Hand-over note after the visit to the warehouse customer

They want a driverless pallet stacker, a small forklift that fetches, carries and stacks pallets by itself. Night shifts are hard to staff, and people will still walk the same aisles. We expect to sell 300 a year.

**Load**
- 1,600 kg at a 600 mm load centre, lifted to a fork height of 3,000 mm.
- Pallets are 1,200 long by 1,000 wide, entered from the end. Each has two openings, 100 high and 320 wide, either side of a 145 mm middle runner. No boards lie across the floor of the openings.

**Building**
- At most 2,100 long, 1,200 wide and 2,250 high with the forks down. Pipes hang at 3,800.
- At most 1,200 kg with its battery, because it rides in a goods lift.
- Turning radius up to 1,500 mm.
- Indoors on a dry, level floor, with joints standing 5 mm proud and dips of 15 mm.
- It must find its way without wires or marks in the floor.

**Duty**
- 1.8 m/s with a full load, and a full lift with a full load within 35 s.
- An 8-hour shift on one charge, from 24 V, at a mean draw of 500 W. It should charge itself, and also from a hand-held plug.

**Safety**
- ISO 3691-4 for driverless trucks. Anyone beside the truck must be able to stop it.

**Price and making**
It is a mid-priced product: buyers compare it with a manned stacker plus wages. Our shop cuts, bends and welds steel, and buys in drives, hydraulics and electronics. At this volume we can't pay for casting dies or large press tools. Fitters work in pairs with a hoist, so heavy units must go in from above or from an open side.

# The design

**What the load and the building ask**

The load weighs 15.7 kN and acts 600 mm ahead of the fork face. Three limits shape the truck: 1,200 kg of own mass, 1,200 mm of width, and 2,250 mm of height against a 3,000 mm lift.

**Legs inside the pallet**

A counterbalanced truck loses first. With 1,200 mm forks, 900 mm of length is left for the body. If the front axle sits 150 mm behind the fork face, the load acts 750 mm ahead of it. Even with all the truck's mass at its far end, 750 mm behind the axle, it needs 1,600 kg just to balance.

Legs outside the pallet lose on width: 1,000 mm of pallet plus two legs of about 120 mm over their wheels makes 1,240 mm.

So two legs run under the forks and enter the pallet with them. Each is a 95 x 51 mm S355 bar ending in a rocking pair of 80 mm polyurethane rollers. The bogie pivots stand 47 mm beyond the load centre. I estimate 438 kg on each roller, rated 800. A leg then bends with 8.6 kN x 690 mm = 5.9 kN m at the sill's edge, or 145 MPa in the bar alone. Tongues on the sills spread the seam's load further along the leg.

**A mast that folds under the door**

A single-stage mast for 3,000 mm would stand over 3 m high. Two stages with a 2:1 chain need a stroke of only 1,455 mm: 90 + 2 x 1,455 = 3,000 mm.

The load hangs 660 mm from the chains, a moment of 10.4 kN m. Four carriage rollers, 345 mm apart in height, take 15 kN each. Four mast rollers, 270 mm apart, take about 19 kN each. Thrust rollers in their ends guide the mast sideways, and shims set the play.

Each leaf chain carries (1,600 + 150) x 9.81 / 2 = 8.6 kN and breaks at 44 kN, a factor of 5.

**Two cylinders outside the uprights**

The cylinders lift twice the load and carriage plus the inner mast: (2 x 1,750 + 163) x 9.81 = 35.9 kN. One central cylinder would need a rod of about 42 mm for 3.5-fold safety against buckling, and would take the place of the scanner that has to look out between the legs.

Two cylinders of 40 mm bore stand outside the uprights instead. They work at 143 bar, with relief at 170. At full lift each 35 mm rod stands 1,520 mm free and buckles at 64.5 kN, 3.6 times its 18 kN. A strap holds each barrel to the mast, and the mast must never be raised without it. The check valve holds the load, and each cylinder has a burst valve.

**Forks that cover the legs**

Each fork is an open-bottomed box: two 19 mm sides and an 8 mm top. The inside is 147 mm wide, and the leg with its pins takes 128. The sides turn up through a 40 mm radius into shanks, let through a 32 mm carriage plate and welded on both faces. I estimate 230 MPa at the heel, against 345.

**One wheel that drives, steers and brakes**

Two wheels driven at different speeds would try to turn about their own axle, but the load rollers cannot roll sideways. One steered wheel can turn 90 degrees each way, so the truck pivots midway between its bogies. Steel stops catch it just past that.

Two castors steady the front. A rigid drive wheel would hang over dips, so this one is sprung, with 22 mm of travel down and 8 up. Four springs give 4 x 32.2 N/mm x 26 mm = 3.35 kN. With the unit's weight, that puts 4.4 kN on the tyre. More would unload the castors. Two ball rails on the bulkhead guide the unit. Full braking loads the lower runners with 3.5 kN each, against 26.5.

- **Traction:** 2 % rolling resistance of 2,690 kg on a 115 mm wheel radius needs 61 N m. The 2.2 kW motor and 20:1 gearbox give 120 lasting and 330 peak.
- **Steering:** turning the tyre on the spot needs about 0.8 x 4.4 kN x 70 mm / 4 = 62 N m. The servo, its 40:1 reducer and the 96:19 gears give 218. A 295 mm slewing bearing carries the unit.
- **Lift:** 35.9 kN needed, 40 rated.

**Seeing people and stopping**

The navigation lidar's window stands above the lowered mast, so it sees all round. Two corner scanners watch the floor, and a third looks between the legs. A camera looks ahead, and a rubber switching edge runs round the front and sides. One stop button is on the console and one on each shoulder. A safety controller opens two contactors in series, switches off the drives' torque and cuts the current that holds the brake open.

**Energy, cables and hoses**

A 24 V, 173 Ah lithium iron phosphate battery holds 4.15 kWh. Charging contacts on the left wall serve the automatic charger, and a socket on the right takes the plug.

The motor's cables hang in a free loop on the steering axis. The carriage's cables run over their own sheaves, with spring tensioners. The hoses pass through the bulkhead in grommets.

**What 300 a year allows**

Frame, carriage and forks are mostly profile-cut plate, bent where that saves a seam, then welded and powder-coated. Uprights are sawn channel, coated with their tracks masked. The drive plate is milled after cutting: the seats of the bearing's spigot and the servo's pilot are bored in one set-up, which fixes the gear mesh. Covers are vacuum-formed ABS, needing only single-sided tools.

**Building and servicing**

The chassis and outer mast are welded and coated first. On trestles come bogies, castors, bumper and spring posts. The drive unit drops in from above, and its rails are screwed tight last, so they take their line from the runners. Cylinders follow. The carriage enters the inner mast from below, and both are lowered into the outer mast. Pump, electrical plate and battery go in from the front, then sensors and covers. For service, eight screws free the front shell.

**Check against the brief**

- **Load and height:** 3,000 mm met. Strength at 1,600 kg is to be tested with an overload. I estimate 770 MPa between rollers and tracks, near the 820 at which S355 keeps yielding. An overload shows neither wear nor fatigue: the tracks and the seams at the fork heels need a fatigue calculation and an endurance run before release.
- **Pallets:** met on a level floor, with 10 mm above the forks and 42 beside the middle runner. A 15 mm dip under the castors and the drive wheel lifts the fork tips by 15 x 573 / 955 = 9 mm and leaves only 1. A 5 mm joint under one roller of each bogie takes 2.5 x 1,528 / 955 = 4 mm more, so pallet places must keep clear of such dips; the customer has yet to agree. Pallets 800 mm wide whose openings span only 600 are not served: the forks span 600 too.
- **Size:** met: 1,890 long, 1,051 wide, 2,040 high, and 3,417 with the mast up, under pipes at 3,800. At full lift these leave 800 mm above the forks for pallet and load; we must still ask the customer how tall the loads are.
- **Mass:** met at 1,090 kg, to be confirmed on the scales.
- **Turning radius:** met, about 1,317 mm of the 1,500 allowed.
- **Speed:** 1.99 m/s by calculation; whether the stopping distance in dust and dips allows 1.8 is to be tested. A laden lift takes 29 s at 100 mm/s, to be tested.
- **Floor:** met for joints while the truck is rolling. Missed from rest: with both leading load rollers against a 5 mm edge, a full load needs 8.6 kN x 19.4 / 35 = 4.8 kN, and the drive gives 2.9 at peak. More torque would only spin the tyre, so the robot controller backs off and takes the edge with a run-up; the room this needs is to be tested. In a 15 mm dip the drive tyre keeps contact, but its load falls to 2.5 kN, and grip with it. Short dips are met, as the bogies tilt 10 degrees each way: 96 mm x sin 9° = 15 mm, and the last degree is for the truck's own tilt and the bend of its legs. With 4.3 degrees a bogie would even out only 7 mm between its rollers, and beyond that one roller would carry 876 kg, over its 800. At full tilt the higher roller reaches 88.6 mm, through a window in the lowered fork's top, and stays 1.4 mm below its upper face.
- **Shift:** to be tested. 4.15 kWh / 500 W = 8.3 h leaves almost no reserve, and a battery worn to 80 % lasts only 6.6 h. To last a full shift even then, it must hold 5 kWh when new, so 208 Ah in place of 173.
- **Charging:** met, by contacts and by socket.
- **Navigation:** to be tested on site. The raised mast hides part of the lidar's view.
- **ISO 3691-4:** to be tested. The brake gives 20 x 20 / 0.115 = 3.5 kN and stops the laden truck from 2 m/s in 1.5 m, but only with a tyre friction of 0.8. At 0.5 it takes 2.4 m, so dusty floors need a lower speed. The scanners' stop fields are set to cover the longest stop measured in dust and dips, plus the run before the brake bites, and the safety controller caps the speed to suit. The rear scanner is covered while a pallet is entered, so the truck only creeps then. Side stability with the load raised is to be tested too: the load rollers' track is only 415 mm.
- **Stopping by hand:** met beside the body. Missed at the fork tips, where the nearest button is 1.5 m away. While the truck drives, the corner scanners' side fields reach back past the tips, so that legs in them stop it; between neighbouring pallets, which would fill these fields, it only creeps. The mast guards hide a strip about 110 mm wide beside the forks. The scanners' view past these guards and past a low pallet is to be tested. People at the tips still need a stop within reach, such as a radio stop button; none is in the model yet.
- **Fitting:** met. Heavy units go in from above or from the front, and the hoist lowers the inner mast over the carriage. To lower both into the outer mast, its hook must reach 3.8 m plus the sling, to be checked in the shop.
- **Price:** not costed; it must be before release, against a manned stacker plus wages.

The run-up, the scanners' fields and the speed limits are settings in the controllers. The tests above fix their values, and no truck is released without them.

design.py (build123d, millimetres) builds the pieces and their assembly, and ends with product, the parts list, where each made piece names the folder of its shop programs. Its other words: bodies: what moves as one, the first standing still; joins: how the copies of a body hold; joints: a tree, each at 0 in the pose drawn; stops: copies that meet at the end of a range; couples: gears, screws, belts and cables; rolls: how it runs on the floor; springs: their two ends; cables: drawn only; order: each copy with the way it comes from, and how far; show: about six seconds of the product at work; along: threaded on before the wire is fixed; carries: the load of its use; yearly: how many are made in a year; spec: the ratings, loads, sizes and flows of such a product; drives: what moves each axis; tools: tool points with their payload; unit: two parts of one bought reducer or screw. Part 1 of 6:

FILE: design.py
"""Autonomous fork-over pallet stacker: 1600 kg to 3000 mm, two-stage mast, one sprung and steered drive wheel.

x runs across the truck, +y from the shell to the fork tips, z up from the floor.
"""
import functools
import math

from build123d import *


# Stock sheet and plate
T2, T3, T5, T6, T8, T10, T13, T16, T19, T25 = 1.9, 3.04, 4.76, 6.35, 7.94, 9.53, 12.7, 15.88, 19.05, 25.4
CLEAR = {3: 3.4, 4: 4.5, 5: 5.5, 6: 6.6, 8: 9, 10: 11, 12: 13.5, 16: 17.5}  # clearance holes, ISO 273 medium
PITCH = {3: 0.5, 4: 0.7, 5: 0.8, 6: 1, 8: 1.25, 10: 1.5, 12: 1.75}
SIDES = (1, -1)
EDGE_BREAK = 0.4  # chamfer on the cut edges of plates that a hand meets; it is milled, and left out of the model

# Body outline in plan
HALF_W = 420
NOSE_Y, FRONT_R, CORNER_R = 47, 850, 75
FRONT_CY = NOSE_Y + FRONT_R
SEAM_Y, BACK_Y = 246, 436  # shell to side wall; rear of the body
SEAM_Z = 1075  # shell to shoulder covers
GAP = 1  # between covers
SKIN = 4  # wall of the formed covers

# Front shell
SHELL_Z = 178
SHELL_DRAFT = 3
FACET = 3  # the tapered centre facet stands proud by this
CREASE_X = (207, 301)  # at the shell's foot and at the seam
RAMP, BLEND = 35, 4  # slope of every formed step, and the radius of its edges
STRIP_X, STRIP_TOP, STRIP_DEEP, STRIP_T, STRIP_R = 190, 226, 4, 3, 6
VENT_X, VENT_DEEP = 320, 3
VENT_PANEL = [(254, 202, 22), (386, 206, 22), (370, 550, 18), (274, 560, 18), (238, 307, 150)]  # x, z, corner radius
VENT_LONG = [(285, 320, 10), (365, 320, 10), (356, 525, 10), (309, 525, 10)]
VENT_SHORT = [(285, 240, 12), (365, 240, 12), (365, 286, 12), (285, 286, 12)]
SLOT_W, SLOT_PITCH, SLOT_OUT = 4.763, 10, 347
VENT_SLOTS = [(300 + 21 * k / 17, 336 + SLOT_PITCH * k) for k in range(18)] + [(301, 253 + SLOT_PITCH * k) for k in range(3)]  # inner end, z
SHELL_SCREW_Y, SHELL_SCREW_Z = 232, (230, 520, 800)
RAIL_SCREW_X, RAIL_Z = 214, 1060

# Shoulder covers, by rows from the seam over to the rear: inner rail (y, z), knuckle (x, y, z, radius), outer corner (y, z, radius)
SHOULDER_IN = 180
SHOULDER_ROWS = [
    (66, 1050, 282, 88, 1050, 800, 156, 1050, 75),
    (66, 1082, 282, 88, 1082, 800, 156, 1080, 75),
    (69, 1122, 285, 92, 1119, 750, 165, 1111, 72),
    (87, 1165, 295, 114, 1160, 500, 190, 1143, 62),
    (133, 1203, 315, 158, 1197, 250, 228, 1171, 45),
    (214, 1232, 332, 232, 1225, 120, 281, 1190, 28),
    (325, 1253, 335, 330, 1245, 70, 355, 1202, 20),
    (455, 1270, 335, 455, 1262, 60, 455, 1213, 16),
]
SHOULDER_CREASE = [(298, 3), (302, 3), (305, 3), (308, 3), (311, 2.5), (313, 1.5), (314, 0.6), (314, 0.3)]  # x and height of the crease in each row
WALL_TOP, WALL_CORNER = 1166, 22
TAB_W, TAB_L, TAB_HOLE = 24, 26, 13.7  # tapped tabs behind the covers
SHOULDER_SCREWS = [(SEAM_Y - TAB_HOLE, 1090), (412, WALL_TOP + TAB_HOLE)]  # y, z
SPLIT_AT, SPLIT_LEAN = (199, 68, SEAM_Z), (0.07, 0.1)  # seam to the console hood: a point, and its lean along y and z
LENS_WAY = (0.3, -0.7, 0.65)
LENS_EDGE = [(319, 109, 1093), (405, 172, 1093), (405, 203, 1151), (368, 162, 1153), (368, 196, 1184), (368, 252, 1207), (368, 356, 1226),
             (330, 362, 1247), (326, 256, 1229), (323, 168, 1196), (321, 128, 1155)]
LENS_RADII, BOND = (4, 4, 4, 10, 60, 150, 4, 4, 200, 120, 100), 0.2  # the lens is bonded in flush
SHOULDER_STOP = (374, 392, 1232.5), (0.487, -0.109, 0.867)  # seat and axis of the stop button

# Console hood, by rows from the lip over to the rear: crown (y, z), edge of the crown (x, y, z), seam (x, y, z)
HOOD_LIP_Z, HOOD_OUT, HOOD_EDGE_R = 1053, 262, 16
HOOD_ROWS = [
    (37, 1035, 174, 55, 1035, 198, 63, 1035),
    (39, 1085, 174, 57, 1085, 200, 65, 1084),
    (47, 1129, 174, 61, 1128, 204, 68, 1122),
    (82, 1183, 172, 87, 1180, 209, 87, 1166),
    (140, 1253, 168, 142, 1249, 216, 133, 1207),
    (220, 1275, 168, 220, 1272, 225, 215, 1233),
    (330, 1299, 172, 330, 1296, 234, 328, 1252),
    (455, 1314, 176, 455, 1311, 245, 455, 1269),
]
PANEL_AT, PANEL_TILT, PANEL_T = (0, 108, 1195), 53.5, T2  # floor of the button recess
PANEL_EDGE = [(-124, -64, 14), (124, -64, 14), (152, 64, 14), (-152, 64, 14)]
PANEL_SCREWS = [(s * x, y) for s in SIDES for x, y in ((113, -50), (134, 50))]
PANEL_WINDOW = [(-75, -42, 6), (75, -42, 6), (124, 8, 6), (124, 44, 6), (-124, 44, 6), (-124, 8, 6)]
SCREEN_AT, SCREEN_TILT = (0, 283, 1278), 15  # floor of the screen recess
TROUGH_EDGE = [(-125, -78, 14), (125, -78, 14), (115, 76, 14), (-115, 76, 14)]
SCREEN_SIZE, SCREEN_CUT = (196, 132), (162, 100)
HOOD_RAMP, HOOD_BLEND = 30, 4
AERIAL_AT = (151, 408, 1307.5), (0.03, -0.11, 1)  # seat and axis

# Chassis
WALL_X, BULK_Y = HALF_W - T6, BACK_Y - T19  # inside of the side walls; front of the bulkhead
DECK_Z = 156.9  # castor and shim
DECK_TOP = DECK_Z + T19
SILL_Z = 40
SILL_TOP = SILL_Z + T25
SILL_BACK, SILL_TONGUE = 612, (18, 650, 5, 760)  # tongues along each leg spread the mast's moment over the seams: width and y of root and toe
SKIRT_Y, SKIRT_R, SKIRT_X, SKIRT_Z = 48, 1040, 340, (59, 69)  # apex, radius, ends; lower edge in front and at the sides
POCKET_X, POCKET_Y = 337, (115, 205)  # wall of the scanner pockets
BULKHEAD_TOP = [(409, WALL_TOP), (409, 1203), (330, 1246.5), (240, 1252.5), (172, 1296.5), (0, 1300)]
REST_W, REST_T = 12, 8  # rubber strip on that edge
PORT_X, PORT_Z, CROSS_Z, STAY_NOTCH = 45, 120, 284, (30, 70)  # cylinder ports; the cross hose, and its way past each stay
HOSE_D, HOSE_CLIP_X, HOSE_HOLES, LOOM_HOLES = 12, 225, [(388, 660), (388, 705)], [(310, 700), (70, 700)]  # ways through the bulkhead
PORT_THREAD, HOSE_FLATS, ADAPTOR, HOSE_NUT, FERRULE, ELBOW_R = (13.16, 1.337), 19, (11, 7, 11), 16, (16, 26), 18  # G 1/4; the adaptor's stud, hexagon and nipple
WAY_HOLE, LOOM_HOLE = 30, 18  # for grommets in the deck and bulkhead, and in the lower tie and shelf
GROMMET_HOLE, LEAD_HOLE = 14, (255, 145, 135)  # scanner leads: x and y in the deck, z in the skirt
GUARD_Y, GUARD_Z, GUARD_IN = 564, (SKIRT_Z[1], 814), 358
GUARD_SCREWS = [(BACK_Y + TAB_HOLE, 260), (BACK_Y + TAB_HOLE, 700), (540, SILL_TOP + TAB_HOLE)]  # y, z
STAY_X, STAY_TOP = 270, 740
RAIL_H, RAIL_LAP, RAIL_END, RAIL_SCREWS = 26, 14, 300, (262, 286)  # hoop behind the shell's top edge
BUMPER_Z, EDGE_D, EDGE_GRIP = 51, 24, 5
BUMPER_RIM = [(0, -4, 60), (525, 96, 105), (462, 592)]  # 1050 over the rubber edge
BUMPER_INSIDE = [(416, 592), (416, 414), (376, 414, 6), (376, 393, 10), (413, 350, 20), (413, 270, 20), (350, 203, 20), (130, 108, 100), (0, 97, 200)]
LUG_W, LUG_L, LUG_HOLE, LUG_X, LUG_Y = 32, 38, 24, (80, 250), 400

# Legs, bogies and castors
FORK_X = 207.5  # 600 over the forks
LEG_W, LEG_H, LEG_Z = 95.25, 50.8, 28
LEG_TOP = LEG_Z + LEG_H
BOGIE_Y, BOGIE_Z, BOGIE_PIN, BOGIE_TILT = 1302, 54, 16, 10  # the tilt evens out a 15 mm dip between two rollers
ROLLER_D, ROLLER_W, ROLLER_SPAN, AXLE_D = 80, 70, 96, 20  # bearings 6204
ROCKER_W, ROCKER_L, ROCKER_END = LEG_W - 0.6, 104, 41.5  # the ends meet the bogie stops at full tilt
SPRING_PIN, SPRING_PIN_L, PIN_LEAD, PIN_PLAY = 5, 36, 0.8, (0.06, 0.02)  # play of the bogie and sheave pins
PIN_HEAD, PIN_END, PIN_FLOAT = 3, 4.5, 0.6  # height and rim of their heads; length beyond the cheek; end play
CIRCLIPS = {16: (15.2, 1, 2.2, 3.7, 3.4, 3.3, 1.7), 25: (23.9, 1.2, 3, 4.4, 4, 4.2, 2)}  # DIN 471: groove, thickness, back, lug's height and width, gap, plier holes
BOGIE_STOP = (92, 120)  # from the pivot
CHEEK_LAP, CHEEK_Z = 110, 34
CASTOR_AT, CASTOR_D, CASTOR_W, CASTOR_H, CASTOR_TRAIL = (310, 313), 125, 46, 155, 34
CASTOR_PLATE, CASTOR_HOLES = (110, 135), (80, 105)

# Drive unit
DRIVE_Y, WELL_D = 250, 300
WHEEL_D, WHEEL_W, WHEEL_RIM, WHEEL_PCD = 230, 70, 190, 80
AXLE_Z = WHEEL_D / 2
COUNTER_X, HELICAL, BEVEL = 76, 4, 5  # countershaft from the steering axis; ratios of the two stages
GEAR_Z, MODULE, RING_TEETH, PINION_TEETH, BACKLASH = 292, 3, 96, 19, 0.2  # the servo's pilot and the slewing bearing's spigot fix the mesh: their bores are cut in one set-up
RING_BORE, CASE_PCD = 90, 125
RING_T, RING_SEAT, RING_SPIGOT = 31.75, (211, T25 + 3), 159.95  # the seat keeps the teeth off the slewing bearing's outer ring; the spigot centres gear, gearbox and motor
PINION_X, PINION_W, PINION_BORE, KEY, KEY_L, KEYWAY = MODULE * (RING_TEETH + PINION_TEETH) / 2, 28, 20, 6, 25, 2.8
SLEW_Z, SLEW_BORE, SLEW_OD, SLEW_W, SLEW_PITCH, SLEW_PCD = GEAR_Z + RING_SEAT[1], 160, 295, 35, 227.5, (184, 270)
PLATE_Z = SLEW_Z + SLEW_W
PLATE_TOP = PLATE_Z + T19
PLATE_SIZE, PLATE_HOLE, PILOT_D, REDUCER_HOLES = (205, 150), 240, 50, 62
SLEW_SPIGOT = (PLATE_HOLE - 0.05, 4)
MOTOR_D, MOTOR_FLANGE, MOTOR_L, MOTOR_SHAFT, BRAKE_H = 160, 20, 250, 20, 48
INPUT_TOP, INPUT_SEAT, INPUT_PRESS = GEAR_Z + 22, 35, 0.02  # the gearbox's pinion on the motor's shaft: the shoulder that it stops on, length of the seat, interference
SLEW_SINK, SENSOR_Z, SENSOR_OUT = 10.8, 10, 20  # counterbores of the outer ring; a proximity sensor's axis above its lug's foot, and its face ahead of the lug
STEER, STOP_ANGLE, STOP_R, FINGER_R, FINGER_W = 90, 75, 135, 143, 24
POSTS = (312, 156)
GUIDE_X, RUNNER_Z = 160, (250, 500)  # two ball rails on the bulkhead, with two runners each, take the tyre's pull and its moment
GUIDE_RAIL, GUIDE_WAIST, GUIDE_Z, GUIDE_PITCH, GUIDE_TAP = (23, 22), 16.6, (184, 564), 60, 12  # profile rail, size 25
RUNNER_H, RUNNER_GAP, RUNNER_W, RUNNER_L, RUNNER_FLANGE, RUNNER_HOLES = 36, 5.5, (47, 70), (58, 84), 14, (57, 45)  # body and flange; steel block and end caps
SLIDE_Y, SLIDE_W, SLIDE_Z = BULK_Y - RUNNER_H - T19, 86, (212, 540)
GUSSET_X, GUSSET = 192, (64, 80, 10)  # along the drive plate, up the slide plate, its toes
CLEAT, CLEAT_HOLES, CLEAT_AXIS, CLEAT_WAYS = (92, 20, 22), 76, 13, [(-22, 10), (0, 10), (22, 10), (-11, 5), (11, 5)]  # place and size of each motor cable in it
CABLE_POST, CABLE_ARM = (66, 58, 62, 45), (-150, 1000, 40, 38)  # web from the axis, half width, height, the cleat's height; x, top, width, foot
POST_D, GUIDE_D, POST_HOLE = 38.1, 25, 30  # the posts hold springs and stops only, and pass the plate freely
POST_TAPS, CAP_D = ((12, 26), (10, 22)), (56, 36, 25.5)  # taps of foot and top; the cap's rim, sleeve and bore
DROOP, BUMP = 22, 8  # travel of the sprung drive, down and up
SPRING_D, SPRING_WIRE, SPRING_L, SPRING_FREE, SPRING_COILS, CAP_T = 52, 6.5, 88, 114, 6, 8  # with the unit's weight, 4.4 kN on the tyre: more would unload the castors
POST_TOP = PLATE_TOP + SPRING_L
POST_SHOULDER = PLATE_Z - DROOP

STROKE = 1455  # the forks rise twice as far, to 3000
OUTER_Y, OUTER_X, OUTER_SECTION, OUTER_TOP = 545, 299.6, (127, 44.45, 14.287), 1868  # middle; back of the web; depth, flange, wall
OUTER_FRONT = OUTER_Y - OUTER_SECTION[0] / 2
BAR_SECTION = (15.875, 25.4)
BAR_X = OUTER_X + BAR_SECTION[0]
INNER_Y, INNER_X, INNER_SECTION, INNER_Z = 566, 252.6, (101.6, 47.625, 15.875), (84, 1960)
INNER_FRONT = INNER_Y - INNER_SECTION[0] / 2
MAST_ROLLER, MAST_ROLLER_Z = (98, 50, OUTER_X - OUTER_SECTION[2] - INNER_X - 0.3, 29), (130, 400)  # ring, journal, length, tread
ROLLER_EDGE, ROLLER_BACK = 1, 1.5  # radius of a tread's edges; how far it stands behind the thrust roller
CAP_RIM, PAD_T, PAD_GAP, PAD_W, PAD_SCREWS = 4.5, 6, 0.4, 17, [(-26, 59.5), (-4, 59.5)]  # cap and side pad at the head of each outer upright
ROLLER_HUB, JOURNAL, COLLAR = 27.5, 15.5, 5  # length of a roller's inner ring and of its journal; the stub's shoulder
SHIM, SHIM_D = 1, {35: 45, 50: 62}  # DIN 988, chosen at assembly for 0.3 of side play; the rollers come in steps of 0.5 to suit the tracks
TIE_H, TIE_R = 70, 21
LOWER_TIE, TOP_TIE = (317, 400, 1638), (356, 415, 1885)  # half width, front, lower edge
TOP_TIE_BACK, HEAD_Z, HEAD_T = 571, 1918, 31.75
SHELF_Z, SHELF_BACK, SHELF_HOLE = 1652, 494, (278, 462)
SHELF_TOP = SHELF_Z + T19
FOOT_TIE_TOP, HEAD_NOTCH = 200, 175  # the carriage rises into the notch
CAM_X, CAM_W, CAM_Z, CAM_SCREWS = 214, 14, (1100, 1795), (1125, 1445, 1650, 1765)
CAM_GAP, TRAVEL_HEIGHT = 4, 350  # two sensors allow full speed while they see the cams: up to this height of the forks
TRACK_TAP = (5, 8.5, 11)  # thread, its depth and the drill's: blind, so that the rollers' tracks stay whole
CLIP_X, CLIP_Z = OUTER_X - 26, (830, 1175, 1520)
LOOM_D, CLIP_W, CLIP_T, CLIP_LINER, CLIP_BEND, CLIP_HOLE = 12, 12, 0.8, 1.5, 1.5, 5.3  # P-clips for the sensor loom
CLIP_ARM, CLIP_END, LINER_RUN, LINER_ARC, LINER_W = 13.5, 19.5, 5.93, 289, 14.4
CLIP_AXIS, CLIP_LEGS = LOOM_D / 2 + CLIP_LINER + CLIP_T, 2 * CLIP_T + 0.2
HOOP_X, HOOP_Y, HOOP_TOP, HOOP_D, HOOP_R = (228, 258), 457, 1762, 6.35, 10
CYLINDER_X, BARREL_D, BARREL_TOP, SPIGOT_D = 325.5, 50, 1853, 24
BORE_D, ROD_D = 40, 35  # the piston carries the seal; the rod is sized against buckling at full lift
ROD_END_D, ROD_END_L, ROD_TAPER = 30, 58, 5  # the rod's end is turned down, clear of the top tie; the taper leads it through the wiper
CYLINDER_PEG = (10, 12)  # it keeps the barrel from turning
STRAP_SCREWS = [(OUTER_Y + s * (OUTER_SECTION[0] - BAR_SECTION[1]) / 2, LOWER_TIE[2] + z) for s in SIDES for z in (17, 53)]
CHAIN_X, CHAIN_R, CHAIN_PITCH, CHAIN_H, CHAIN_W, CHAIN_LINKS = 113, 60, 15.875, 13.7, 14.7, 5  # leaf chain LL1044
CHAIN_PIN, LEAF_T, LEAF_X = 5.08, 1.6, 3.3  # its 4 x 4 lacing: the inner links are two pairs of leaves, this far from the middle
SHEAVE_Y, SHEAVE_Z, SHEAVE_W, SHEAVE_D, SHEAVE_PIN = 535, 1842, 28, 126, 25  # the chain cannot pass between rim and head plate
SHEAVE_BEARING = (62, 25.4)  # 3305
HANGER_W, HANGER_GAP, HANGER_Z = 52, 34, 1783
TREAD_W, SHEAVE_LIP, BEARING_PRESS = 17, 56, 0.02
SPACER_D, SPACER_L = (34, 25.2), (HANGER_GAP - SHEAVE_BEARING[1]) / 2 - 0.1
WIRE_X, WIRE_R, WIRE_Z, WIRE_D, WIRE_AXLE = 68, 48, 1808, 7, 12  # the carriage's cables and their sheaves
WIRE_HUB = CHAIN_X - HANGER_GAP / 2 - T16
WIRE_SHEAVE, WIRE_BOSS, WIRE_SHOULDER = (102, 11.2, 7.2, 24, 12.2), (34, 12), 30  # rim, width, groove, hub, bore; the boss on its free side; the screw's shoulder
KEEPER_Z = WIRE_Z + 55  # a spring pin over the rim keeps a slack cable in its groove
TENSIONER_D, TENSIONER_L, TAKE_UP = 16, 92, 40  # they follow the chains' stretch and wear
ANCHOR_D, ANCHOR_HEAD, ANCHOR_ROD, ANCHOR_PIN, ANCHOR_SLOT, ANCHOR_Z = 26, 42, 140, 31, (3.6, 21), (1715, 245)
ANCHOR_THREAD, ANCHOR_HOLE, SPLIT_PIN = 12, 5.03, 1.2

# Carriage and forks
FACE_Y, CARRIAGE_T = 655, 31.75
CARRIAGE_Y = FACE_Y - CARRIAGE_T
FORK_L, FORK_W, FORK_H, FORK_TOP = 1220, 185, 55, 90
PAYLOAD, LOAD_CENTRE = 1600, 600
FORK_Z = FORK_TOP - FORK_H
NOSE_AT, NOSE_Z, TAPER_Y, NOSE_LEG = FACE_Y + FORK_L - FORK_W / 2, 54, 1330, 20
FORK_STEP = 5  # the top plate lies in by a weld's leg
WINDOW = (92, 156, 10)  # a load roller rises into it when its bogie tilts
TIP_SCREWS = [(s * 20, NOSE_AT - y) for s in SIDES for y in (6, 106)]
CARRIAGE_EDGE = [(407, FORK_Z), (407, 285, 10), (345, 350, 30), (345, 500, 20)]
CARRIAGE_WINDOW = (140, 270, 430)  # half width, from, to
SCAN_WINDOW = (120, 40, 95)  # width, height, middle
HEEL_R, SHANK_TOP, SHANK_PROUD, SLOT_PLAY, WELD = 40, 170, 6, 0.25, 8  # each fork side turns up into a shank that is let into the carriage plate
CONDUIT, CONDUIT_Y = (9.525, 1.5), (610, 1620)  # for the tip sensor's lead
SIDE_X, SIDE_Y, SIDE_Z = 202, 528, (FORK_TOP, 491)
FORK_ROLLER, FORK_ROLLER_Z = (69.5, 35, INNER_X - INNER_SECTION[2] - SIDE_X - 0.3, 31), (118, 463)
CARRIAGE_STOP, OVERTRAVEL = (T25, 40), 10  # width and length of the blocks that meet the head plate, this far past full lift, when the forks hang up
CARRIAGE_STOP_Z = HEAD_Z - STROKE - OVERTRAVEL
YOKE_Z, YOKE_Y, EYE_TAP = 190, 572, (14, 18)  # the draw wire's eye: depth of thread and drill
HEEL_AT = (160, 128)
CAM_START = SHELF_TOP + SENSOR_Z - (TRAVEL_HEIGHT - FORK_TOP) / 2

# Sensor head
HEAD_Y, ARM_W, ARM_TOP, ARM_FRONT = 216, 110, 1693, 168
FLANGE_W, FLANGE_SCREWS, TIE_HOLE_Z = 180, (150, 38), 1681
DISC_D, COLUMN, COLUMN_WALL, COLUMN_TOP = 152, 76.2, 4.76, 1864
DISC_TOP, DISC_SCREWS = ARM_TOP + 2 * T8, (124, 48)
LIDAR_W, LIDAR_H, HEIGHT, LIDAR_HOLES = 106, 116.5, 2040, 70
LIDAR_SEAMS, LIDAR_COVER = (14, 28), (70, 32)
LEVEL_Z = HEIGHT - LIDAR_H - T5
STUDS = [(0, -72), (66, 36), (-66, 36)]
LEVEL_SPRING, LEVEL_NUT = (11, 1.6, 55, 9), 5.2  # outside, wire, free length, coils; the nut that locks each screw
LEVEL_SPRING_L = LEVEL_Z - LEVEL_NUT - COLUMN_TOP - T6
LAMP_Z, LAMP_D, LAMP_STUD = 1795, 42, 18
SPOT_AT, SPOT_TILT, SPOT_SIZE, SPOT_PIVOT = (108, 1797), 17, (70, 66, 80), (124, 1772)
SPOT_LEAD = SPOT_AT[1] + 14  # its lead enters the column here
CAMERA_AT, CAMERA_TILT, CAMERA_SIZE = (169, 1632), 30, (148, 64, 58)
CAMERA_BACK, CAMERA_ARM, CAMERA_LEAD = 226, 24, 1666

# Scanners
SCANNER_AT, SCANNER_W, SCANNER_TOP, SCANNER_BODY, SCANNER_H, SCANNER_D = (425, 124), 60, 153, 42, 85, 46
SCANNER_HOLES, HOOD_SCREWS = 40, [(186, 88), (186, 130)]
FORK_SCANNER_Y, FORK_SCANNER_FOOT = 586, 532  # it stands on the sill, and looks between the legs and under the lifted pallet

# Supply and electrics
BATTERY = ((-395, -213), (190, 405), 600)
TRAY_H, TRAY_LIP, CLAMP_X, CLAMP_W = 40, 17, -360, 56
BATTERY_PAD, PAD_SQUEEZED = (40, 14, 4), 3.3
PACK_AT, PACK_Z, TANK_D, PACK_HOLES = (320, 312), 520, 160, (140, 150)
MOUNT_D, MOUNT_H, MOUNT_PLATE, MOUNT_STUD = 30, 20, 2, 20  # rubber buffer mounts M8
TANK_H, FILLER_AT, FILLER_Z, PACK_FOOT, PACK_BLOCK = 340, (-28, -112), -27, 10, (126, 62)  # the oil stands 20 or more under the filler neck
STRAINER_Z = 34 - TANK_H
PACK_PORTS, VALVE_Z, VALVE_Y, VALVE_L, GAUGE_X, GAUGE_L = (44, 4), 34, 28, 46, -40, 30  # ports and pressure sensor in front, valves on the left
TANK_PCD, PUMP_HOLES, PUMP_FLANGE, PUMP_L = 144, 104, 12, 198
GEAR_PLATE, GEAR_EARS = (640, (790, 1150)), (98, 200, 640)  # the ears reach down on both sides of the motor
GEAR_SCREWS = [(s * 306, z) for s in SIDES for z in (803, 970, 1137)]
UNITS = {  # middle (x, z), size (w, h, depth), holes apart, power studs, signal plugs
    "Traction controller": ((-205, 880), (170, 150, 70), (154, 134), 5, 5),
    "Pump controller": ((205, 880), (170, 150, 70), (154, 134), 5, 5),
    "Main contactor": ((25, 880), (56, 96, 62), (0, 80), 2, 1),
    "Second contactor": ((128, 730), (56, 96, 62), (0, 80), 2, 1),
    "Steering drive": ((-62, 880), (90, 150, 45), (0, 134), 2, 7),
    "Main fuse": ((86, 880), (50, 130, 36), (0, 114), 2, 0),
    "Robot controller": ((-180, 1075), (225, 120, 55), (209, 104), 0, 18),
    "Safety controller": ((146, 1075), (140, 130, 95), (0, 114), 0, 22),
    "Ethernet switch": ((258, 1075), (64, 130, 80), (0, 114), 0, 8),
    "Converter": ((-149, 715), (84, 130, 38), (0, 114), 0, 4),
    "Steering fuse": ((-62, 982), (96, 28, 26), (80, 0), 2, 0),
    "Control fuse": ((86, 982), (96, 28, 26), (80, 0), 2, 0),
    "Precharge resistor": ((178, 730), (36, 96, 24), (0, 80), 0, 2),
    "Terminal strip": ((216, 982), (150, 44, 30), (134, 0), 0, 10),
}
UNIT_FOOT, STUD_H, PLUG_H, PLUG_PITCH = 4, 16, 9, (18, 20)
BOARD_AT, BOARD_SIZE, BOARD_HOLES, BOARD_T, PILLAR = (4, 1075), (120, 80), (110, 70), 1.6, 8
BOARD_PLUGS = {"supply": (-48, 6), "control": (0, -31), "strips": (-27, 31), "lamps": (-5, 31), "spot": (17, 31), "fans": (39, 31)}
LED_PLUG, PLUG_TOP = (-21, 0), 8
LED_AT, LED_TILT, LED_SIZE, LED_HOLES = (360, 262, 1140), 27, (56, 150), (0, 138)
FAN_AT, FAN_Y, FAN_HOLES, SPEAKER_Z, SPEAKER_HOLES, FAN_FOOT = (330, 420), 158, 71.5, 265, 53, 26
JUNCTION_SIZE, JUNCTION_SOCKETS, SOCKET_PITCH = (24, 18), (8, 6), 14  # depth and height; sockets of the boxes on the mast and the carriage
JUNCTION_HOLES = [SOCKET_PITCH * (count + 1) for count in JUNCTION_SOCKETS]
JUNCTION_AT = ((125, 432), (0, 609))
ENCODER_AT, ENCODER_SIZE, ENCODER_HOLES, DRAW_WIRE_Y = (-96, 545), (80, 50, 80), 96, YOKE_Y - 16
CHARGER_AT, CHARGER_SIZE, CHARGER_HOLES, CHARGER_BOOT = (335, 498), (130, 84, 25), (110, 0), (74, 28, 18)  # its leads are potted in the boot
SOCKET_AT, SOCKET_SIZE, SOCKET_CUT, SOCKET_HOLES = (372, 1067), (80, 48), (50, 32), (66, 0)

# Console
BUTTON_ROW, BUTTONS = 24, {"Key switch": 105, "Service socket": 61, "Lit button": 20}
LOW_BUTTONS, CONSOLE_STOP, BUTTON_D, STOP_D, LABEL_T = (52, -22), (0, -22), 19, 22, 0.8
SCREEN_HOLES = (176, 112)
BRACKET_X, BRACKET_SCREWS = 152, (1190, 1240)


# ---------------------------------------------------------------- drawing aids
LOW = (Align.CENTER, Align.CENTER, Align.MIN)
HIGH = (Align.CENTER, Align.CENTER, Align.MAX)


def sin(degrees):
    return math.sin(math.radians(degrees))


def cos(degrees):
    return math.cos(math.radians(degrees))


def tan(degrees):
    return math.tan(math.radians(degrees))


def corner(before, at, after, radius):
    """Start, middle and end of the arc that rounds a corner."""
    a, b = (before - at).normalized(), (after - at).normalized()
    half = a.get_angle(b) / 2
    return [at + a * (radius / tan(half)), at + (a + b).normalized() * (radius / sin(half) - radius), at + b * (radius / tan(half))]


def outline(points):
    """A face from its corners (u, v) or (u, v, radius)."""
    spots = [Vector(p[0], p[1]) for p in points]
    bends = [corner(spots[k - 1], spots[k], spots[(k + 1) % len(spots)], p[2]) if len(p) > 2 and p[2] else [spots[k]] for k, p in enumerate(points)]
    edges = []
    for before, bend in zip(bends[-1:] + bends, bends):
        if (bend[0] - before[-1]).length > 1e-6:
            edges.append(Edge.make_line(before[-1], bend[0]))
        if len(bend) > 1:
            edges.append(Edge.make_three_point_arc(*bend))
    face = Face(Wire(edges))
    return face if face.normal_at().Z > 0 else -face


def both_halves(points):
    """The corners of an outline that is symmetric about u = 0, from those of its right half."""
    return [*points, *((-p[0], *p[1:]) for p in points[::-1] if p[0])]


def grown(points, by):
    """Corners moved outward; the outline runs anticlockwise."""
    spots, out = [Vector(p[0], p[1]) for p in points], []
    for k, p in enumerate(points):
        a, b = (spots[k] - spots[k - 1]).normalized(), (spots[(k + 1) % len(spots)] - spots[k]).normalized()
        way = Vector(a.Y + b.Y, -a.X - b.X) / (1 + a.dot(b))
        out.append((p[0] + by * way.X, p[1] + by * way.Y, p[2] + math.copysign(1, a.cross(b).Z) * by if len(p) > 2 else 0))
    return out


def folded(points, thickness, radius):
    """The section of bent sheet: one face runs through the points, the metal lies to their left; radius is the inside one."""
    spots = [Vector(p[0], p[1]) for p in points]
    ways = [(b - a).normalized() for a, b in zip(spots, spots[1:])]
    near, far = [], []
    for k, spot in enumerate(spots):
        a, b = ways[max(k - 1, 0)], ways[min(k, len(ways) - 1)]
        other = spot + Vector(-a.Y - b.Y, a.X + b.X) * (thickness / (1 + a.dot(b)))
        inside = points[k][2] if len(points[k]) > 2 else radius
        radii = (0, 0) if k in (0, len(ways)) else (inside + thickness, inside) if a.cross(b).Z > 0 else (inside, inside + thickness)
        near.append((spot.X, spot.Y, radii[0]))
        far.append((other.X, other.Y, radii[1]))
    return outline(near + far[::-1])


def facing(at, way, x=None):
    """A plane at a point whose z looks along a direction."""
    return Plane(at, x_dir=x, z_dir=way) if x else Plane(at, z_dir=way)


def block(xs, ys, zs, mode=Mode.ADD):
    """A box between two x, two y and two z."""
    with Locations((sum(xs) / 2, sum(ys) / 2, sum(zs) / 2)):
        Box(abs(xs[1] - xs[0]), abs(ys[1] - ys[0]), abs(zs[1] - zs[0]), mode=mode)


def bore(plane, points, diameter, depth, mode=Mode.SUBTRACT):
    """Holes from points of a plane, down against its z."""
    with Locations(*(plane * Pos(*p) for p in points)):
        Cylinder(diameter / 2, depth, align=HIGH, mode=mode)


def boss(plane, points, diameter, height):
    """Round bosses on points of a plane."""
    with Locations(*(plane * Pos(*p) for p in points)):
        Cylinder(diameter / 2, height, align=LOW)


def discs(points, diameter, mode=Mode.SUBTRACT):
    with Locations(*points):
        Circle(diameter / 2, mode=mode)


def turned(points):
    """Revolves a section (radius, z) about z."""
    revolve(Plane.XZ * outline(points), Axis.Z)


def mirrored(part):
    with BuildPart() as other:
        add(mirror(part, Plane.YZ, mode=Mode.PRIVATE))
    return other.part


def grid(u, v, at=(0, 0)):
    """The corners of a rectangle of holes."""
    return [(at[0] + a * u / 2, at[1] + b * v / 2) for a in SIDES if a > 0 or u for b in SIDES if b > 0 or v]


def circle_of(diameter, count, start=0):
    return [(diameter / 2 * cos(start + 360 * k / count), diameter / 2 * sin(start + 360 * k / count)) for k in range(count)]


def recess(plane, points, depth, slope, rise):
    """The room of a formed recess: its floor lies depth under the plane, and its walls rise at a slope."""
    return extrude(plane.offset(-depth) * outline(points), rise, dir=plane.z_dir, taper=slope - 90, mode=Mode.PRIVATE)


def creases(shape, hollow=False):
    """The edges at which two faces meet at a blunt angle: all of them, or only the hollow ones."""
    normals = {}
    for face in shape.faces():
        for edge in face.edges():
            normals.setdefault(edge, []).append(face.normal_at(edge.position_at(0.5)))
    blunt = {edge: pair for edge, pair in normals.items() if len(pair) == 2 and 8 < pair[0].get_angle(pair[1]) < 80}
    return [edge for edge, (a, b) in blunt.items() if not hollow or shape.is_inside(edge.position_at(0.5) + (a - b).normalized() / 2)]


def smooth(rows, times=2):
    """Rows with more between each two, on a curve through them."""
    if not times:
        return rows
    ends = [[3 * a - 3 * b + c for a, b, c in zip(*three)] for three in (rows[:3], rows[:-4:-1])]
    long, out = [ends[0], *rows, ends[1]], []
    for a, b, c, d in zip(long, long[1:], long[2:], long[3:]):
        out += [b, [(9 * (q + r) - p - s) / 16 for p, q, r, s in zip(a, b, c, d)]]
    return smooth(out + [rows[-1]], times - 1)


def tangent(points, k):
    """The direction of a row of points at one of them."""
    steps = [b - a for a, b in zip(points[max(k - 1, 0):], points[max(k, 1):k + 2])]
    return sum((s / s.length**2 for s in steps), Vector()).normalized()


def sunk(net, depth, proud=None):
    """A net of points moved inward, square to its surface. The first row stays level and the last upright."""
    out = [[p - tangent(row, i).cross(tangent([r[i] for r in net], k)).normalized() * (depth - (proud(k, i) if proud else 0)) for i, p in enumerate(row)] for k, row in enumerate(net)]
    out[0] = [Vector(p.X, p.Y, net[0][0].Z) for p in out[0]]
    out[-1] = [Vector(p.X, net[-1][0].Y, p.Z) for p in out[-1]]
    return out


def lofted(outer, inner, spans):
    """A loft through rows of points, joined by lines (two points) and splines (three or more); inner closes each row, as a second skin or as a few corners."""
    def run(row):
        return [Edge.make_line(row[a], row[b]) if b - a == 1 else Edge.make_spline(row[a:b + 1]) for a, b in zip(spans, spans[1:])]

    wires = []
    for out, back in zip(outer, inner):
        middle = run(back) if len(back) == len(out) else [Edge.make_line(a, b) for a, b in zip(back, back[1:])]
        wires.append(Wire([*run(out), Edge.make_line(out[-1], back[-1]), *middle[::-1], Edge.make_line(back[0], out[0])]))
    return Solid.make_loft(wires)


# ---------------------------------------------------------------- covers
def front_plane(x, proud=0, z=0):
    """The plane that touches the curved front at x; its y is up."""
    angle = math.degrees(math.asin(x / FRONT_R))
    return Plane(((FRONT_R + proud) * sin(angle), FRONT_CY - (FRONT_R + proud) * cos(angle), z), x_dir=(cos(angle), sin(angle), 0), z_dir=(sin(angle), -cos(angle), 0))


def shell_side(side, z, depth=0):
    """The plane of the shell's drafted side at its screws."""
    out = Vector(side * cos(SHELL_DRAFT), -sin(SHELL_DRAFT), 0)
    return Plane(Vector(side * (HALF_W - (SEAM_Y - SHELL_SCREW_Y) * tan(SHELL_DRAFT)), SHELL_SCREW_Y, z) - out * depth, x_dir=(0, 0, 1), z_dir=out)


def body_plan(inset, back):
    """The body's outline in plan, from the curved front to y = back."""
    side = HALF_W - inset
    with BuildSketch() as plan:
        with Locations((0, FRONT_CY)):
            Circle(FRONT_R - inset)
        add(outline(both_halves([(side - SEAM_Y * tan(SHELL_DRAFT), 0), (side + (back - SEAM_Y) * tan(SHELL_DRAFT), back)])), mode=Mode.INTERSECT)
        fillet([v for v in plan.vertices() if abs(v.X) > SHOULDER_IN and v.Y < back - 1], CORNER_R - inset)
    return plan.sketch


def shell_form(inset, low, high, back):
    """All that lies behind the shell's face, inset from it."""
    step = inset * tan(RAMP / 2)
    feet = [front_plane(x, FACET - inset, z) for x, z in zip(CREASE_X, (SHELL_Z, SEAM_Z))]
    along, level = feet[1].origin - feet[0].origin, front_plane(sum(CREASE_X) / 2)
    bevel = Plane(feet[0].origin - level.x_dir * step, z_dir=(level.x_dir * cos(RAMP) - level.z_dir * sin(RAMP)).cross(along))
    vent = front_plane(VENT_X)
    flat = lambda points, by: grown([(FRONT_R * sin(math.degrees(math.asin(x / FRONT_R) - math.asin(VENT_X / FRONT_R))), z, r) for x, z, r in points], step - by)
    with BuildPart() as facet:
        with Locations((0, FRONT_CY, low)):
            Cylinder(FRONT_R + FACET - inset, high - low, align=LOW)
        block((0, HALF_W), (0, 150), (low, high), Mode.INTERSECT)
        split(bisect_by=bevel, keep=Keep.BOTTOM)
    with BuildPart() as strip:
        run = 20 / tan(RAMP)
        floor, top = NOSE_Y + STRIP_DEEP + inset, STRIP_TOP + step
        with BuildSketch(Plane.YZ):
            add(outline([(floor, low - 1), (floor, top), (floor - 20, top + run), (floor - 20, low - 1)]))
        revolve(axis=Axis((0, FRONT_CY, 0), (0, 0, 1)), revolution_arc=20)
        end = front_plane(STRIP_X, -STRIP_DEEP - inset)
        split(bisect_by=Plane(end.origin + end.x_dir * step, z_dir=end.z_dir * cos(RAMP) - end.x_dir * sin(RAMP)))
    with BuildPart() as form:
        extrude(Plane.XY.offset(low) * body_plan(inset, back), high - low)
        split(bisect_by=Plane.YZ)
        add(facet.part)
        add(strip.part, mode=Mode.SUBTRACT)
        for points, depth, under in ((VENT_PANEL, VENT_DEEP, 6), (VENT_LONG, 2 * VENT_DEEP, 2), (VENT_SHORT, 2 * VENT_DEEP, 2)):
            add(recess(vent, flat(points, under), depth + inset + under, RAMP, 12) - Solid.make_cylinder(FRONT_R - depth - inset, high, Plane((0, FRONT_CY, 0))), mode=Mode.SUBTRACT)
        mirror(about=Plane.YZ)
        fillet(creases(form.part, inset >= BLEND), BLEND + inset)
    return form.part


def make_front_shell():
    top, back = SEAM_Z - GAP / 2, SEAM_Y - GAP
    with BuildPart() as shell:
        add(shell_form(0, SHELL_Z, top, back))
        add(shell_form(SKIN, SHELL_Z - 5, top + 5, back + 5), mode=Mode.SUBTRACT)
        with BuildSketch(Plane.XZ):
            for side in SIDES:
                for inner, z in VENT_SLOTS:
                    with Locations((side * (inner + SLOT_OUT) / 2, z)):
                        SlotOverall(SLOT_OUT - inner, SLOT_W)
            with Locations((0, SEAM_Z)):  # the console hood's lip lies in this notch
                RectangleRounded(2 * (SPLIT_AT[0] + GAP), 2 * (SEAM_Z - HOOD_LIP_Z + GAP), 2.5)
        extrude(amount=-150, mode=Mode.SUBTRACT)
        for side in SIDES:
            for plane in [shell_side(side, z) for z in SHELL_SCREW_Z] + [front_plane(side * RAIL_SCREW_X, FACET, RAIL_Z)]:
                bore(plane.offset(1), [(0, 0)], 7.5, SKIN + 2)  # wide, under flanged M5 heads: the shell grows with heat
    return shell.part


def make_foot_strip():
    outer = FRONT_R - STRIP_DEEP + BOND + STRIP_T
    angle = math.degrees(math.asin((STRIP_X - 1) / FRONT_R))
    with BuildPart() as strip:
        with BuildSketch(Plane.XY.offset(SHELL_Z + 1)):
            with Locations((0, FRONT_CY)):
                Circle(outer)
                Circle(outer - STRIP_T, mode=Mode.SUBTRACT)
            add(outline([(0, FRONT_CY), (-FRONT_CY * tan(angle), 0), (FRONT_CY * tan(angle), 0)]), mode=Mode.INTERSECT)
        extrude(amount=STRIP_TOP - SHELL_Z - 2)
        fillet(strip.edges().group_by(Axis.Z)[-1].filter_by(GeomType.LINE), STRIP_R)
    return strip.part


SHOULDER_SPANS = (0, 2, 3, 8, 12, 13)


@functools.cache
def shoulder_net(depth):
    """Points of the right shoulder's skin, depth under its face."""
    rows, creases, net = smooth(SHOULDER_ROWS), smooth(SHOULDER_CREASE), []
    hub = Vector(HALF_W, SHOULDER_ROWS[-1][0], SHOULDER_ROWS[0][1])
    for (ay, az, bx, by, bz, br, cy, cz, cr), (crease, _) in zip(rows, creases):
        a, b, c = Vector(SHOULDER_IN, ay, az), Vector(bx, by, bz), Vector(HALF_W, cy, cz)
        d = hub + (c - hub).normalized() * 10
        knuckle, edge = corner(a, b, c, br), corner(b, c, d, cr)
        face = Wire([Edge.make_line(a, knuckle[0]), Edge.make_three_point_arc(*knuckle), Edge.make_line(knuckle[2], edge[0])])
        fine = [face.position_at(k / 120) for k in range(121)]
        foot = crease + 7
        spots = [next(p + (q - p) * ((x - p.X) / (q.X - p.X)) for p, q in zip(fine, fine[1:]) if q.X >= x) for x in ((a.X + crease) / 2, crease, *(foot + (edge[0].X - foot) * k / 5 for k in range(5)))]
        round_edge = Edge.make_three_point_arc(*edge)
        net.append([a, *spots, *(round_edge.position_at(k / 4) for k in range(5)), d])
    net = sunk(net, depth, lambda k, i: creases[k][1] * (i < 3))
    return [[*row[:-2], *(Vector(HALF_W - depth, p.Y, p.Z) for p in row[-2:])] for row in net]


@functools.cache
def shoulder_skin(outer, inner):
    return lofted(shoulder_net(outer), shoulder_net(inner), SHOULDER_SPANS)


def split_plane(side=1, by=0):
    """The seam between console hood and shoulder; its z looks outward."""
    return Plane((side * SPLIT_AT[0], *SPLIT_AT[1:]), z_dir=(side, -SPLIT_LEAN[0], -SPLIT_LEAN[1])).offset(by)


LENS_PLANE = Plane((360, 200, 1180), x_dir=(-LENS_WAY[1], LENS_WAY[0], 0), z_dir=LENS_WAY)


def lens_edge(by):
    points = [LENS_PLANE.to_local_coords(Vector(p)) for p in LENS_EDGE]
    return grown([(p.X, p.Y, r) for p, r in zip(points, LENS_RADII)], by)


def lens_room(by):
    return extrude(LENS_PLANE.offset(-95) * outline(lens_edge(by)), 130, mode=Mode.PRIVATE)


def seat(spot, side=1):
    """The plane on which a fitting stands, on the right cover or the left."""
    (x, y, z), (u, v, w) = spot
    return Plane((side * x, y, z), x_dir=(w, 0, -side * u), z_dir=(side * u, v, w))


@functools.cache
def make_right_shoulder():
    with BuildPart() as cover:
        add(shoulder_skin(0, SKIN))
        block((0, HALF_W + 5), (0, BACK_Y), (SEAM_Z + GAP / 2, 1300), Mode.INTERSECT)
        split(bisect_by=split_plane(1, GAP / 2))
        with BuildSketch(Plane.YZ.offset(HALF_W - 12)):  # notch for the side wall
            add(outline([(SEAM_Y - GAP, 1000), (500, 1000), (500, WALL_TOP + GAP), (SEAM_Y - GAP, WALL_TOP + GAP, WALL_CORNER + GAP)]))
        extrude(amount=20, mode=Mode.SUBTRACT)
        add(lens_room(0), mode=Mode.SUBTRACT)
        bore(seat(SHOULDER_STOP).offset(2), [(0, 0)], 22.5, SKIN + 4)
        bore(Plane.YZ.offset(HALF_W + 1), SHOULDER_SCREWS, CLEAR[5], SKIN + 3)
    return cover.part


def make_left_shoulder():
    return mirrored(make_right_shoulder())


@functools.cache
def make_right_lens():
    with BuildPart() as lens:
        add(shoulder_skin(0, SKIN))
        add(lens_room(-BOND), mode=Mode.INTERSECT)
    return lens.part


def make_left_lens():
    return mirrored(make_right_lens())


HOOD_SPANS = (0, 1, 3, 7, 9, 10)
PANEL = Plane(PANEL_AT, x_dir=(1, 0, 0), z_dir=(0, -sin(PANEL_TILT), cos(PANEL_TILT)))
SCREEN = Plane(SCREEN_AT, x_dir=(1, 0, 0), z_dir=(0, -sin(SCREEN_TILT), cos(SCREEN_TILT)))


@functools.cache
def hood_form(depth, low):
    """All that lies under the console hood's face, depth below it, with the recesses for buttons and screen."""
    net = []
    for cy, cz, ex, ey, ez, sx, sy, sz in smooth(HOOD_ROWS):
        crown, edge, seam = Vector(0, cy, cz), Vector(ex, ey, ez), Vector(sx, sy, sz)
        out = edge + (seam - edge) * ((HOOD_OUT + depth - ex) / (sx - ex))
        half_way = Vector(ex / 2, cy, cz)
        right = [half_way + (edge - Vector(ex, cy, cz)) / 4, *corner(half_way, edge, out, HOOD_EDGE_R), out]
        net.append([*(Vector(-p.X, p.Y, p.Z) for p in right[::-1]), crown, *right])
    net = sunk(net, depth)
    hub = Vector(0, HOOD_ROWS[-1][0], HOOD_ROWS[0][1])
    backs = [hub + (Vector(0, row[0].Y, row[0].Z) - hub).normalized() * low for row in net]
    with BuildPart() as form:
        add(lofted(net, [[back + Vector(row[0].X, 0, 0), back + Vector(row[-1].X, 0, 0)] for row, back in zip(net, backs)], HOOD_SPANS))
        step = depth * tan(HOOD_RAMP / 2)
        for plane, edge in ((PANEL, grown(PANEL_EDGE, 1 + step)), (SCREEN, grown(TROUGH_EDGE, step))):
            room = recess(plane, edge, depth, HOOD_RAMP, 20)
            add(room.fillet(HOOD_BLEND + depth, room.faces().sort_by(Axis(plane.origin, plane.z_dir))[0].edges()), mode=Mode.SUBTRACT)
        fillet([e for e in creases(form.part) if abs(e.center().X) < SHOULDER_IN and e.center().Z > SEAM_Z and e.center().Y < BACK_Y], HOOD_BLEND + SKIN - depth)
    return form.part

def make_console_hood():
    with BuildPart() as trim:
        block((-HOOD_OUT, HOOD_OUT), (0, BACK_Y), (HOOD_LIP_Z, 1400))
        for side in SIDES:
            split(bisect_by=split_plane(side, -GAP / 2), keep=Keep.BOTTOM)
    with BuildPart() as hood:
        add(hood_form(0, 15) & trim.part)
        add(hood_form(SKIN, 8), mode=Mode.SUBTRACT)
        extrude(PANEL.offset(1) * outline(PANEL_WINDOW), -SKIN - 2, mode=Mode.SUBTRACT)
        bore(PANEL.offset(1), PANEL_SCREWS, CLEAR[4], SKIN + 2)
        with BuildSketch(SCREEN.offset(1)):
            RectangleRounded(*SCREEN_CUT, 4)
        extrude(amount=-SKIN - 2, mode=Mode.SUBTRACT)
        bore(SCREEN.offset(1), grid(*SCREEN_HOLES), CLEAR[3], SKIN + 2)
        for side in SIDES:
            bore(seat(AERIAL_AT, side).offset(1), [(0, 0)], 6.5, SKIN + 2)
    return hood.part


# ---------------------------------------------------------------- chassis
POST_SPOTS = grid(*POSTS, (0, DRIVE_Y))
CASTOR_SPOTS = [p for s in SIDES for p in grid(*CASTOR_HOLES, (s * CASTOR_AT[0], CASTOR_AT[1]))]
FAN_FEET = [(s * FAN_AT[0] + d, FAN_Y - 17) for s in SIDES for d in (-s * 34, s * 4)]
BULKHEAD_WAYS = HOSE_HOLES + LOOM_HOLES
GUIDE_HOLES = list(range(GUIDE_Z[0] + 10, GUIDE_Z[1], GUIDE_PITCH))
GUIDE_SPOTS = [(s * GUIDE_X, z) for s in SIDES for z in GUIDE_HOLES]
HOSE_CLIP_SPOTS = grid(2 * HOSE_CLIP_X, 0, (0, CROSS_Z + CLIP_ARM))
SCANNER_FEET = grid(SCANNER_HOLES, 0, (0, FORK_SCANNER_FOOT))
BATTERY_TOP = DECK_TOP + T3 + BATTERY[2]
CLAMP_SPOTS = grid(30, 0, (CLAMP_X, BATTERY_TOP + 40))


def make_deck():
    with BuildPart() as deck:
        with BuildSketch():
            add(outline(both_halves([(SKIRT_X, 0), (SKIRT_X, 123, 3), (WALL_X, 162, 60), (WALL_X, BULK_Y)])))
            with Locations((0, SKIRT_Y + SKIRT_R)):
                Circle(SKIRT_R, mode=Mode.INTERSECT)
            discs([(0, DRIVE_Y)], WELL_D)
            discs(POST_SPOTS, CLEAR[12])
            discs(CASTOR_SPOTS, 10)
            discs(FAN_FEET, 6)
            discs([(s * LEAD_HOLE[0], LEAD_HOLE[1]) for s in SIDES], WAY_HOLE)  # scanner and bumper leads
        extrude(amount=T19)
    return deck.part


def make_bulkhead():
    with BuildPart() as bulkhead:
        with BuildSketch(Plane.XZ):
            add(outline(both_halves([(WALL_X, SILL_Z), (WALL_X, WALL_TOP), *BULKHEAD_TOP])))
            discs(BULKHEAD_WAYS, WAY_HOLE)
            discs(GEAR_SCREWS + CLAMP_SPOTS, 8)
            discs(GUIDE_SPOTS, 7)  # wide: the rails take their line from the runners, and are shimmed into one plane
            discs(HOSE_CLIP_SPOTS, 5)
            discs([(s * (BRACKET_X - 22), z) for s in SIDES for z in BRACKET_SCREWS], 6)
        extrude(amount=T19)
    return bulkhead.part


def make_cover_rest():
    """The rear edges of the shoulders and the console hood lie on it, and hand it a blow on a stop button."""
    with BuildPart() as strip:
        extrude(Plane.XZ * folded([(-x, z) for x, z in BULKHEAD_TOP[1:-1]] + BULKHEAD_TOP[:0:-1], REST_T, 1), REST_W / 2, both=True)
    return strip.part


def make_front_skirt():
    slope = math.degrees(math.asin((SKIRT_X - 20) / SKIRT_R))  # the rolls leave the ends straight
    apex = SKIRT_Y + SKIRT_R - SKIRT_R / cos(slope)
    end = apex + SKIRT_X * tan(slope)
    with BuildPart() as skirt:
        extrude(folded([(-SKIRT_X, end), (0, apex), (SKIRT_X, end)], T10, SKIRT_R - T10), DECK_Z - SKIRT_Z[0])
    return skirt.part


def side_skirt():
    with BuildPart() as skirt:
        extrude(folded([(POCKET_X, POCKET_Y[0]), (POCKET_X, POCKET_Y[1]), (HALF_W, SEAM_Y), (HALF_W, BACK_Y)], T6, 8), DECK_Z - SKIRT_Z[1])
        bore(Plane.YZ.offset(POCKET_X), [(y, z - SKIRT_Z[1]) for y, z in HOOD_SCREWS], 6, T6)
        bore(Plane.YZ.offset(POCKET_X), [(LEAD_HOLE[1], LEAD_HOLE[2] - SKIRT_Z[1])], GROMMET_HOLE, T6)
    return skirt.part


def make_right_skirt():
    return side_skirt()


def make_left_skirt():
    return mirrored(side_skirt())


def wall_blank():
    add(outline([(SEAM_Y, DECK_Z + GAP), (BACK_Y, DECK_Z + GAP), (BACK_Y, WALL_TOP), (SEAM_Y, WALL_TOP, WALL_CORNER)]))
    discs([(y, RAIL_Z) for y in RAIL_SCREWS], 5)


def make_right_wall():
    with BuildPart() as wall:
        with BuildSketch(Plane.YZ):
            wall_blank()
            with Locations(SOCKET_AT):
                RectangleRounded(SOCKET_CUT[0] + 1, SOCKET_CUT[1] + 1, 3, mode=Mode.SUBTRACT)
            discs(grid(*SOCKET_HOLES, SOCKET_AT), 4)
        extrude(amount=T6)
    return wall.part


def make_left_wall():
    with BuildPart() as wall:
        with BuildSketch(Plane.YZ):
            wall_blank()
            with Locations(CHARGER_AT):
                RectangleRounded(CHARGER_BOOT[0] + 2, CHARGER_BOOT[1] + 2, 6, mode=Mode.SUBTRACT)
            discs(grid(*CHARGER_HOLES, CHARGER_AT), 6)
        extrude(amount=T6)
    return wall.part


def make_cover_tab():
    """Its tapped hole is the origin; the welded edge lies toward +x. It is welded from inside, and dressed flush where the cover lies."""
    with BuildPart() as tab:
        with BuildSketch():
            add(outline([(TAB_HOLE, -TAB_W / 2), (TAB_HOLE, TAB_W / 2), (TAB_HOLE - TAB_L, TAB_W / 2, 5), (TAB_HOLE - TAB_L, -TAB_W / 2, 5)]))
            discs([(0, 0)], 5)
        extrude(amount=-T6)
    return tab.part


def make_bumper_lug():
    with BuildPart() as lug:
        with BuildSketch():
            add(outline([(LUG_HOLE, -LUG_W / 2), (LUG_HOLE, LUG_W / 2), (LUG_HOLE - LUG_L, LUG_W / 2, 12), (LUG_HOLE - LUG_L, -LUG_W / 2, 12)]))
            discs([(0, 0)], 8)
        extrude(amount=T25)
    return lug.part


def lug_places():
    reach = math.sqrt((SKIRT_R - T10) ** 2 - LUG_W**2 / 4) - LUG_HOLE
    angles = [s * math.degrees(math.asin(x / SKIRT_R)) for s in SIDES for x in LUG_X]
    front = [Pos(reach * sin(a), SKIRT_Y + SKIRT_R - reach * cos(a), BUMPER_Z + T6) * Rot(0, 0, a - 90) for a in angles]
    return front + [Pos(s * (WALL_X - LUG_HOLE), LUG_Y, BUMPER_Z + T6) * Rot(0, 0, 90 - 90 * s) for s in SIDES]


def bumper_outline():
    rim = both_halves(BUMPER_RIM + BUMPER_INSIDE[:-1])
    half = len(BUMPER_RIM) + len(BUMPER_INSIDE) - 1
    return outline(rim[:half] + [BUMPER_INSIDE[-1]] + rim[half:])


def make_bumper_plate():
    with BuildPart() as plate:
        with BuildSketch():
            add(bumper_outline())
            discs([(p.position.X, p.position.Y) for p in lug_places()], CLEAR[8])
        extrude(amount=T6)
    return plate.part


def make_safety_edge():
    """A rubber switching edge whose slot grips the bumper plate's rim."""
    spots = [(-x, y, *r) for x, y, *r in BUMPER_RIM[:0:-1]] + BUMPER_RIM
    points = [Vector(p[0], p[1], T6 / 2) for p in spots]
    bends = [[points[0]], *(corner(*points[k - 1:k + 2], spots[k][2]) for k in range(1, len(points) - 1)), [points[-1]]]
    path = Wire([Edge.make_line(a[-1], b[0]) for a, b in zip(bends, bends[1:])] + [Edge.make_three_point_arc(*b) for b in bends[1:-1]])
    with BuildPart() as edge:
        with BuildSketch(Plane(points[0], z_dir=points[1] - points[0])):
            Circle(EDGE_D / 2)
        sweep(path=path)
        fillet([e for e in edge.edges().filter_by(GeomType.CIRCLE) if e.center().Y > BUMPER_RIM[-1][1] - EDGE_D and e.radius < EDGE_D], EDGE_GRIP)
        extrude(Plane.XY.offset(-0.05) * bumper_outline(), T6 + 0.1, mode=Mode.SUBTRACT)
    return edge.part


def sill_tongue(leg, way):
    """Corners from a sill's rear edge to the toe of its tongue, on the side of a leg."""
    root, root_y, toe, toe_y = SILL_TONGUE
    return [(leg + way * root, SILL_BACK, 8), (leg + way * root, root_y, 40), (leg + way * toe, toe_y), (leg, toe_y)]


def make_outer_sill():
    """Carries an outer upright and the foot of its cylinder."""
    inner = FORK_X + LEG_W / 2
    with BuildPart() as sill:
        with BuildSketch():
            add(outline([(inner, BACK_Y), (WALL_X, BACK_Y), (WALL_X, 590, 10), (350, SILL_BACK, 10), *sill_tongue(inner, 1)]))
            discs([(CYLINDER_X, OUTER_Y)], SPIGOT_D + 0.5)
            discs([(CYLINDER_X + PORT_X, OUTER_Y)], CYLINDER_PEG[0] + 0.5)
        extrude(amount=T25 / 2, both=True)
    return sill.part
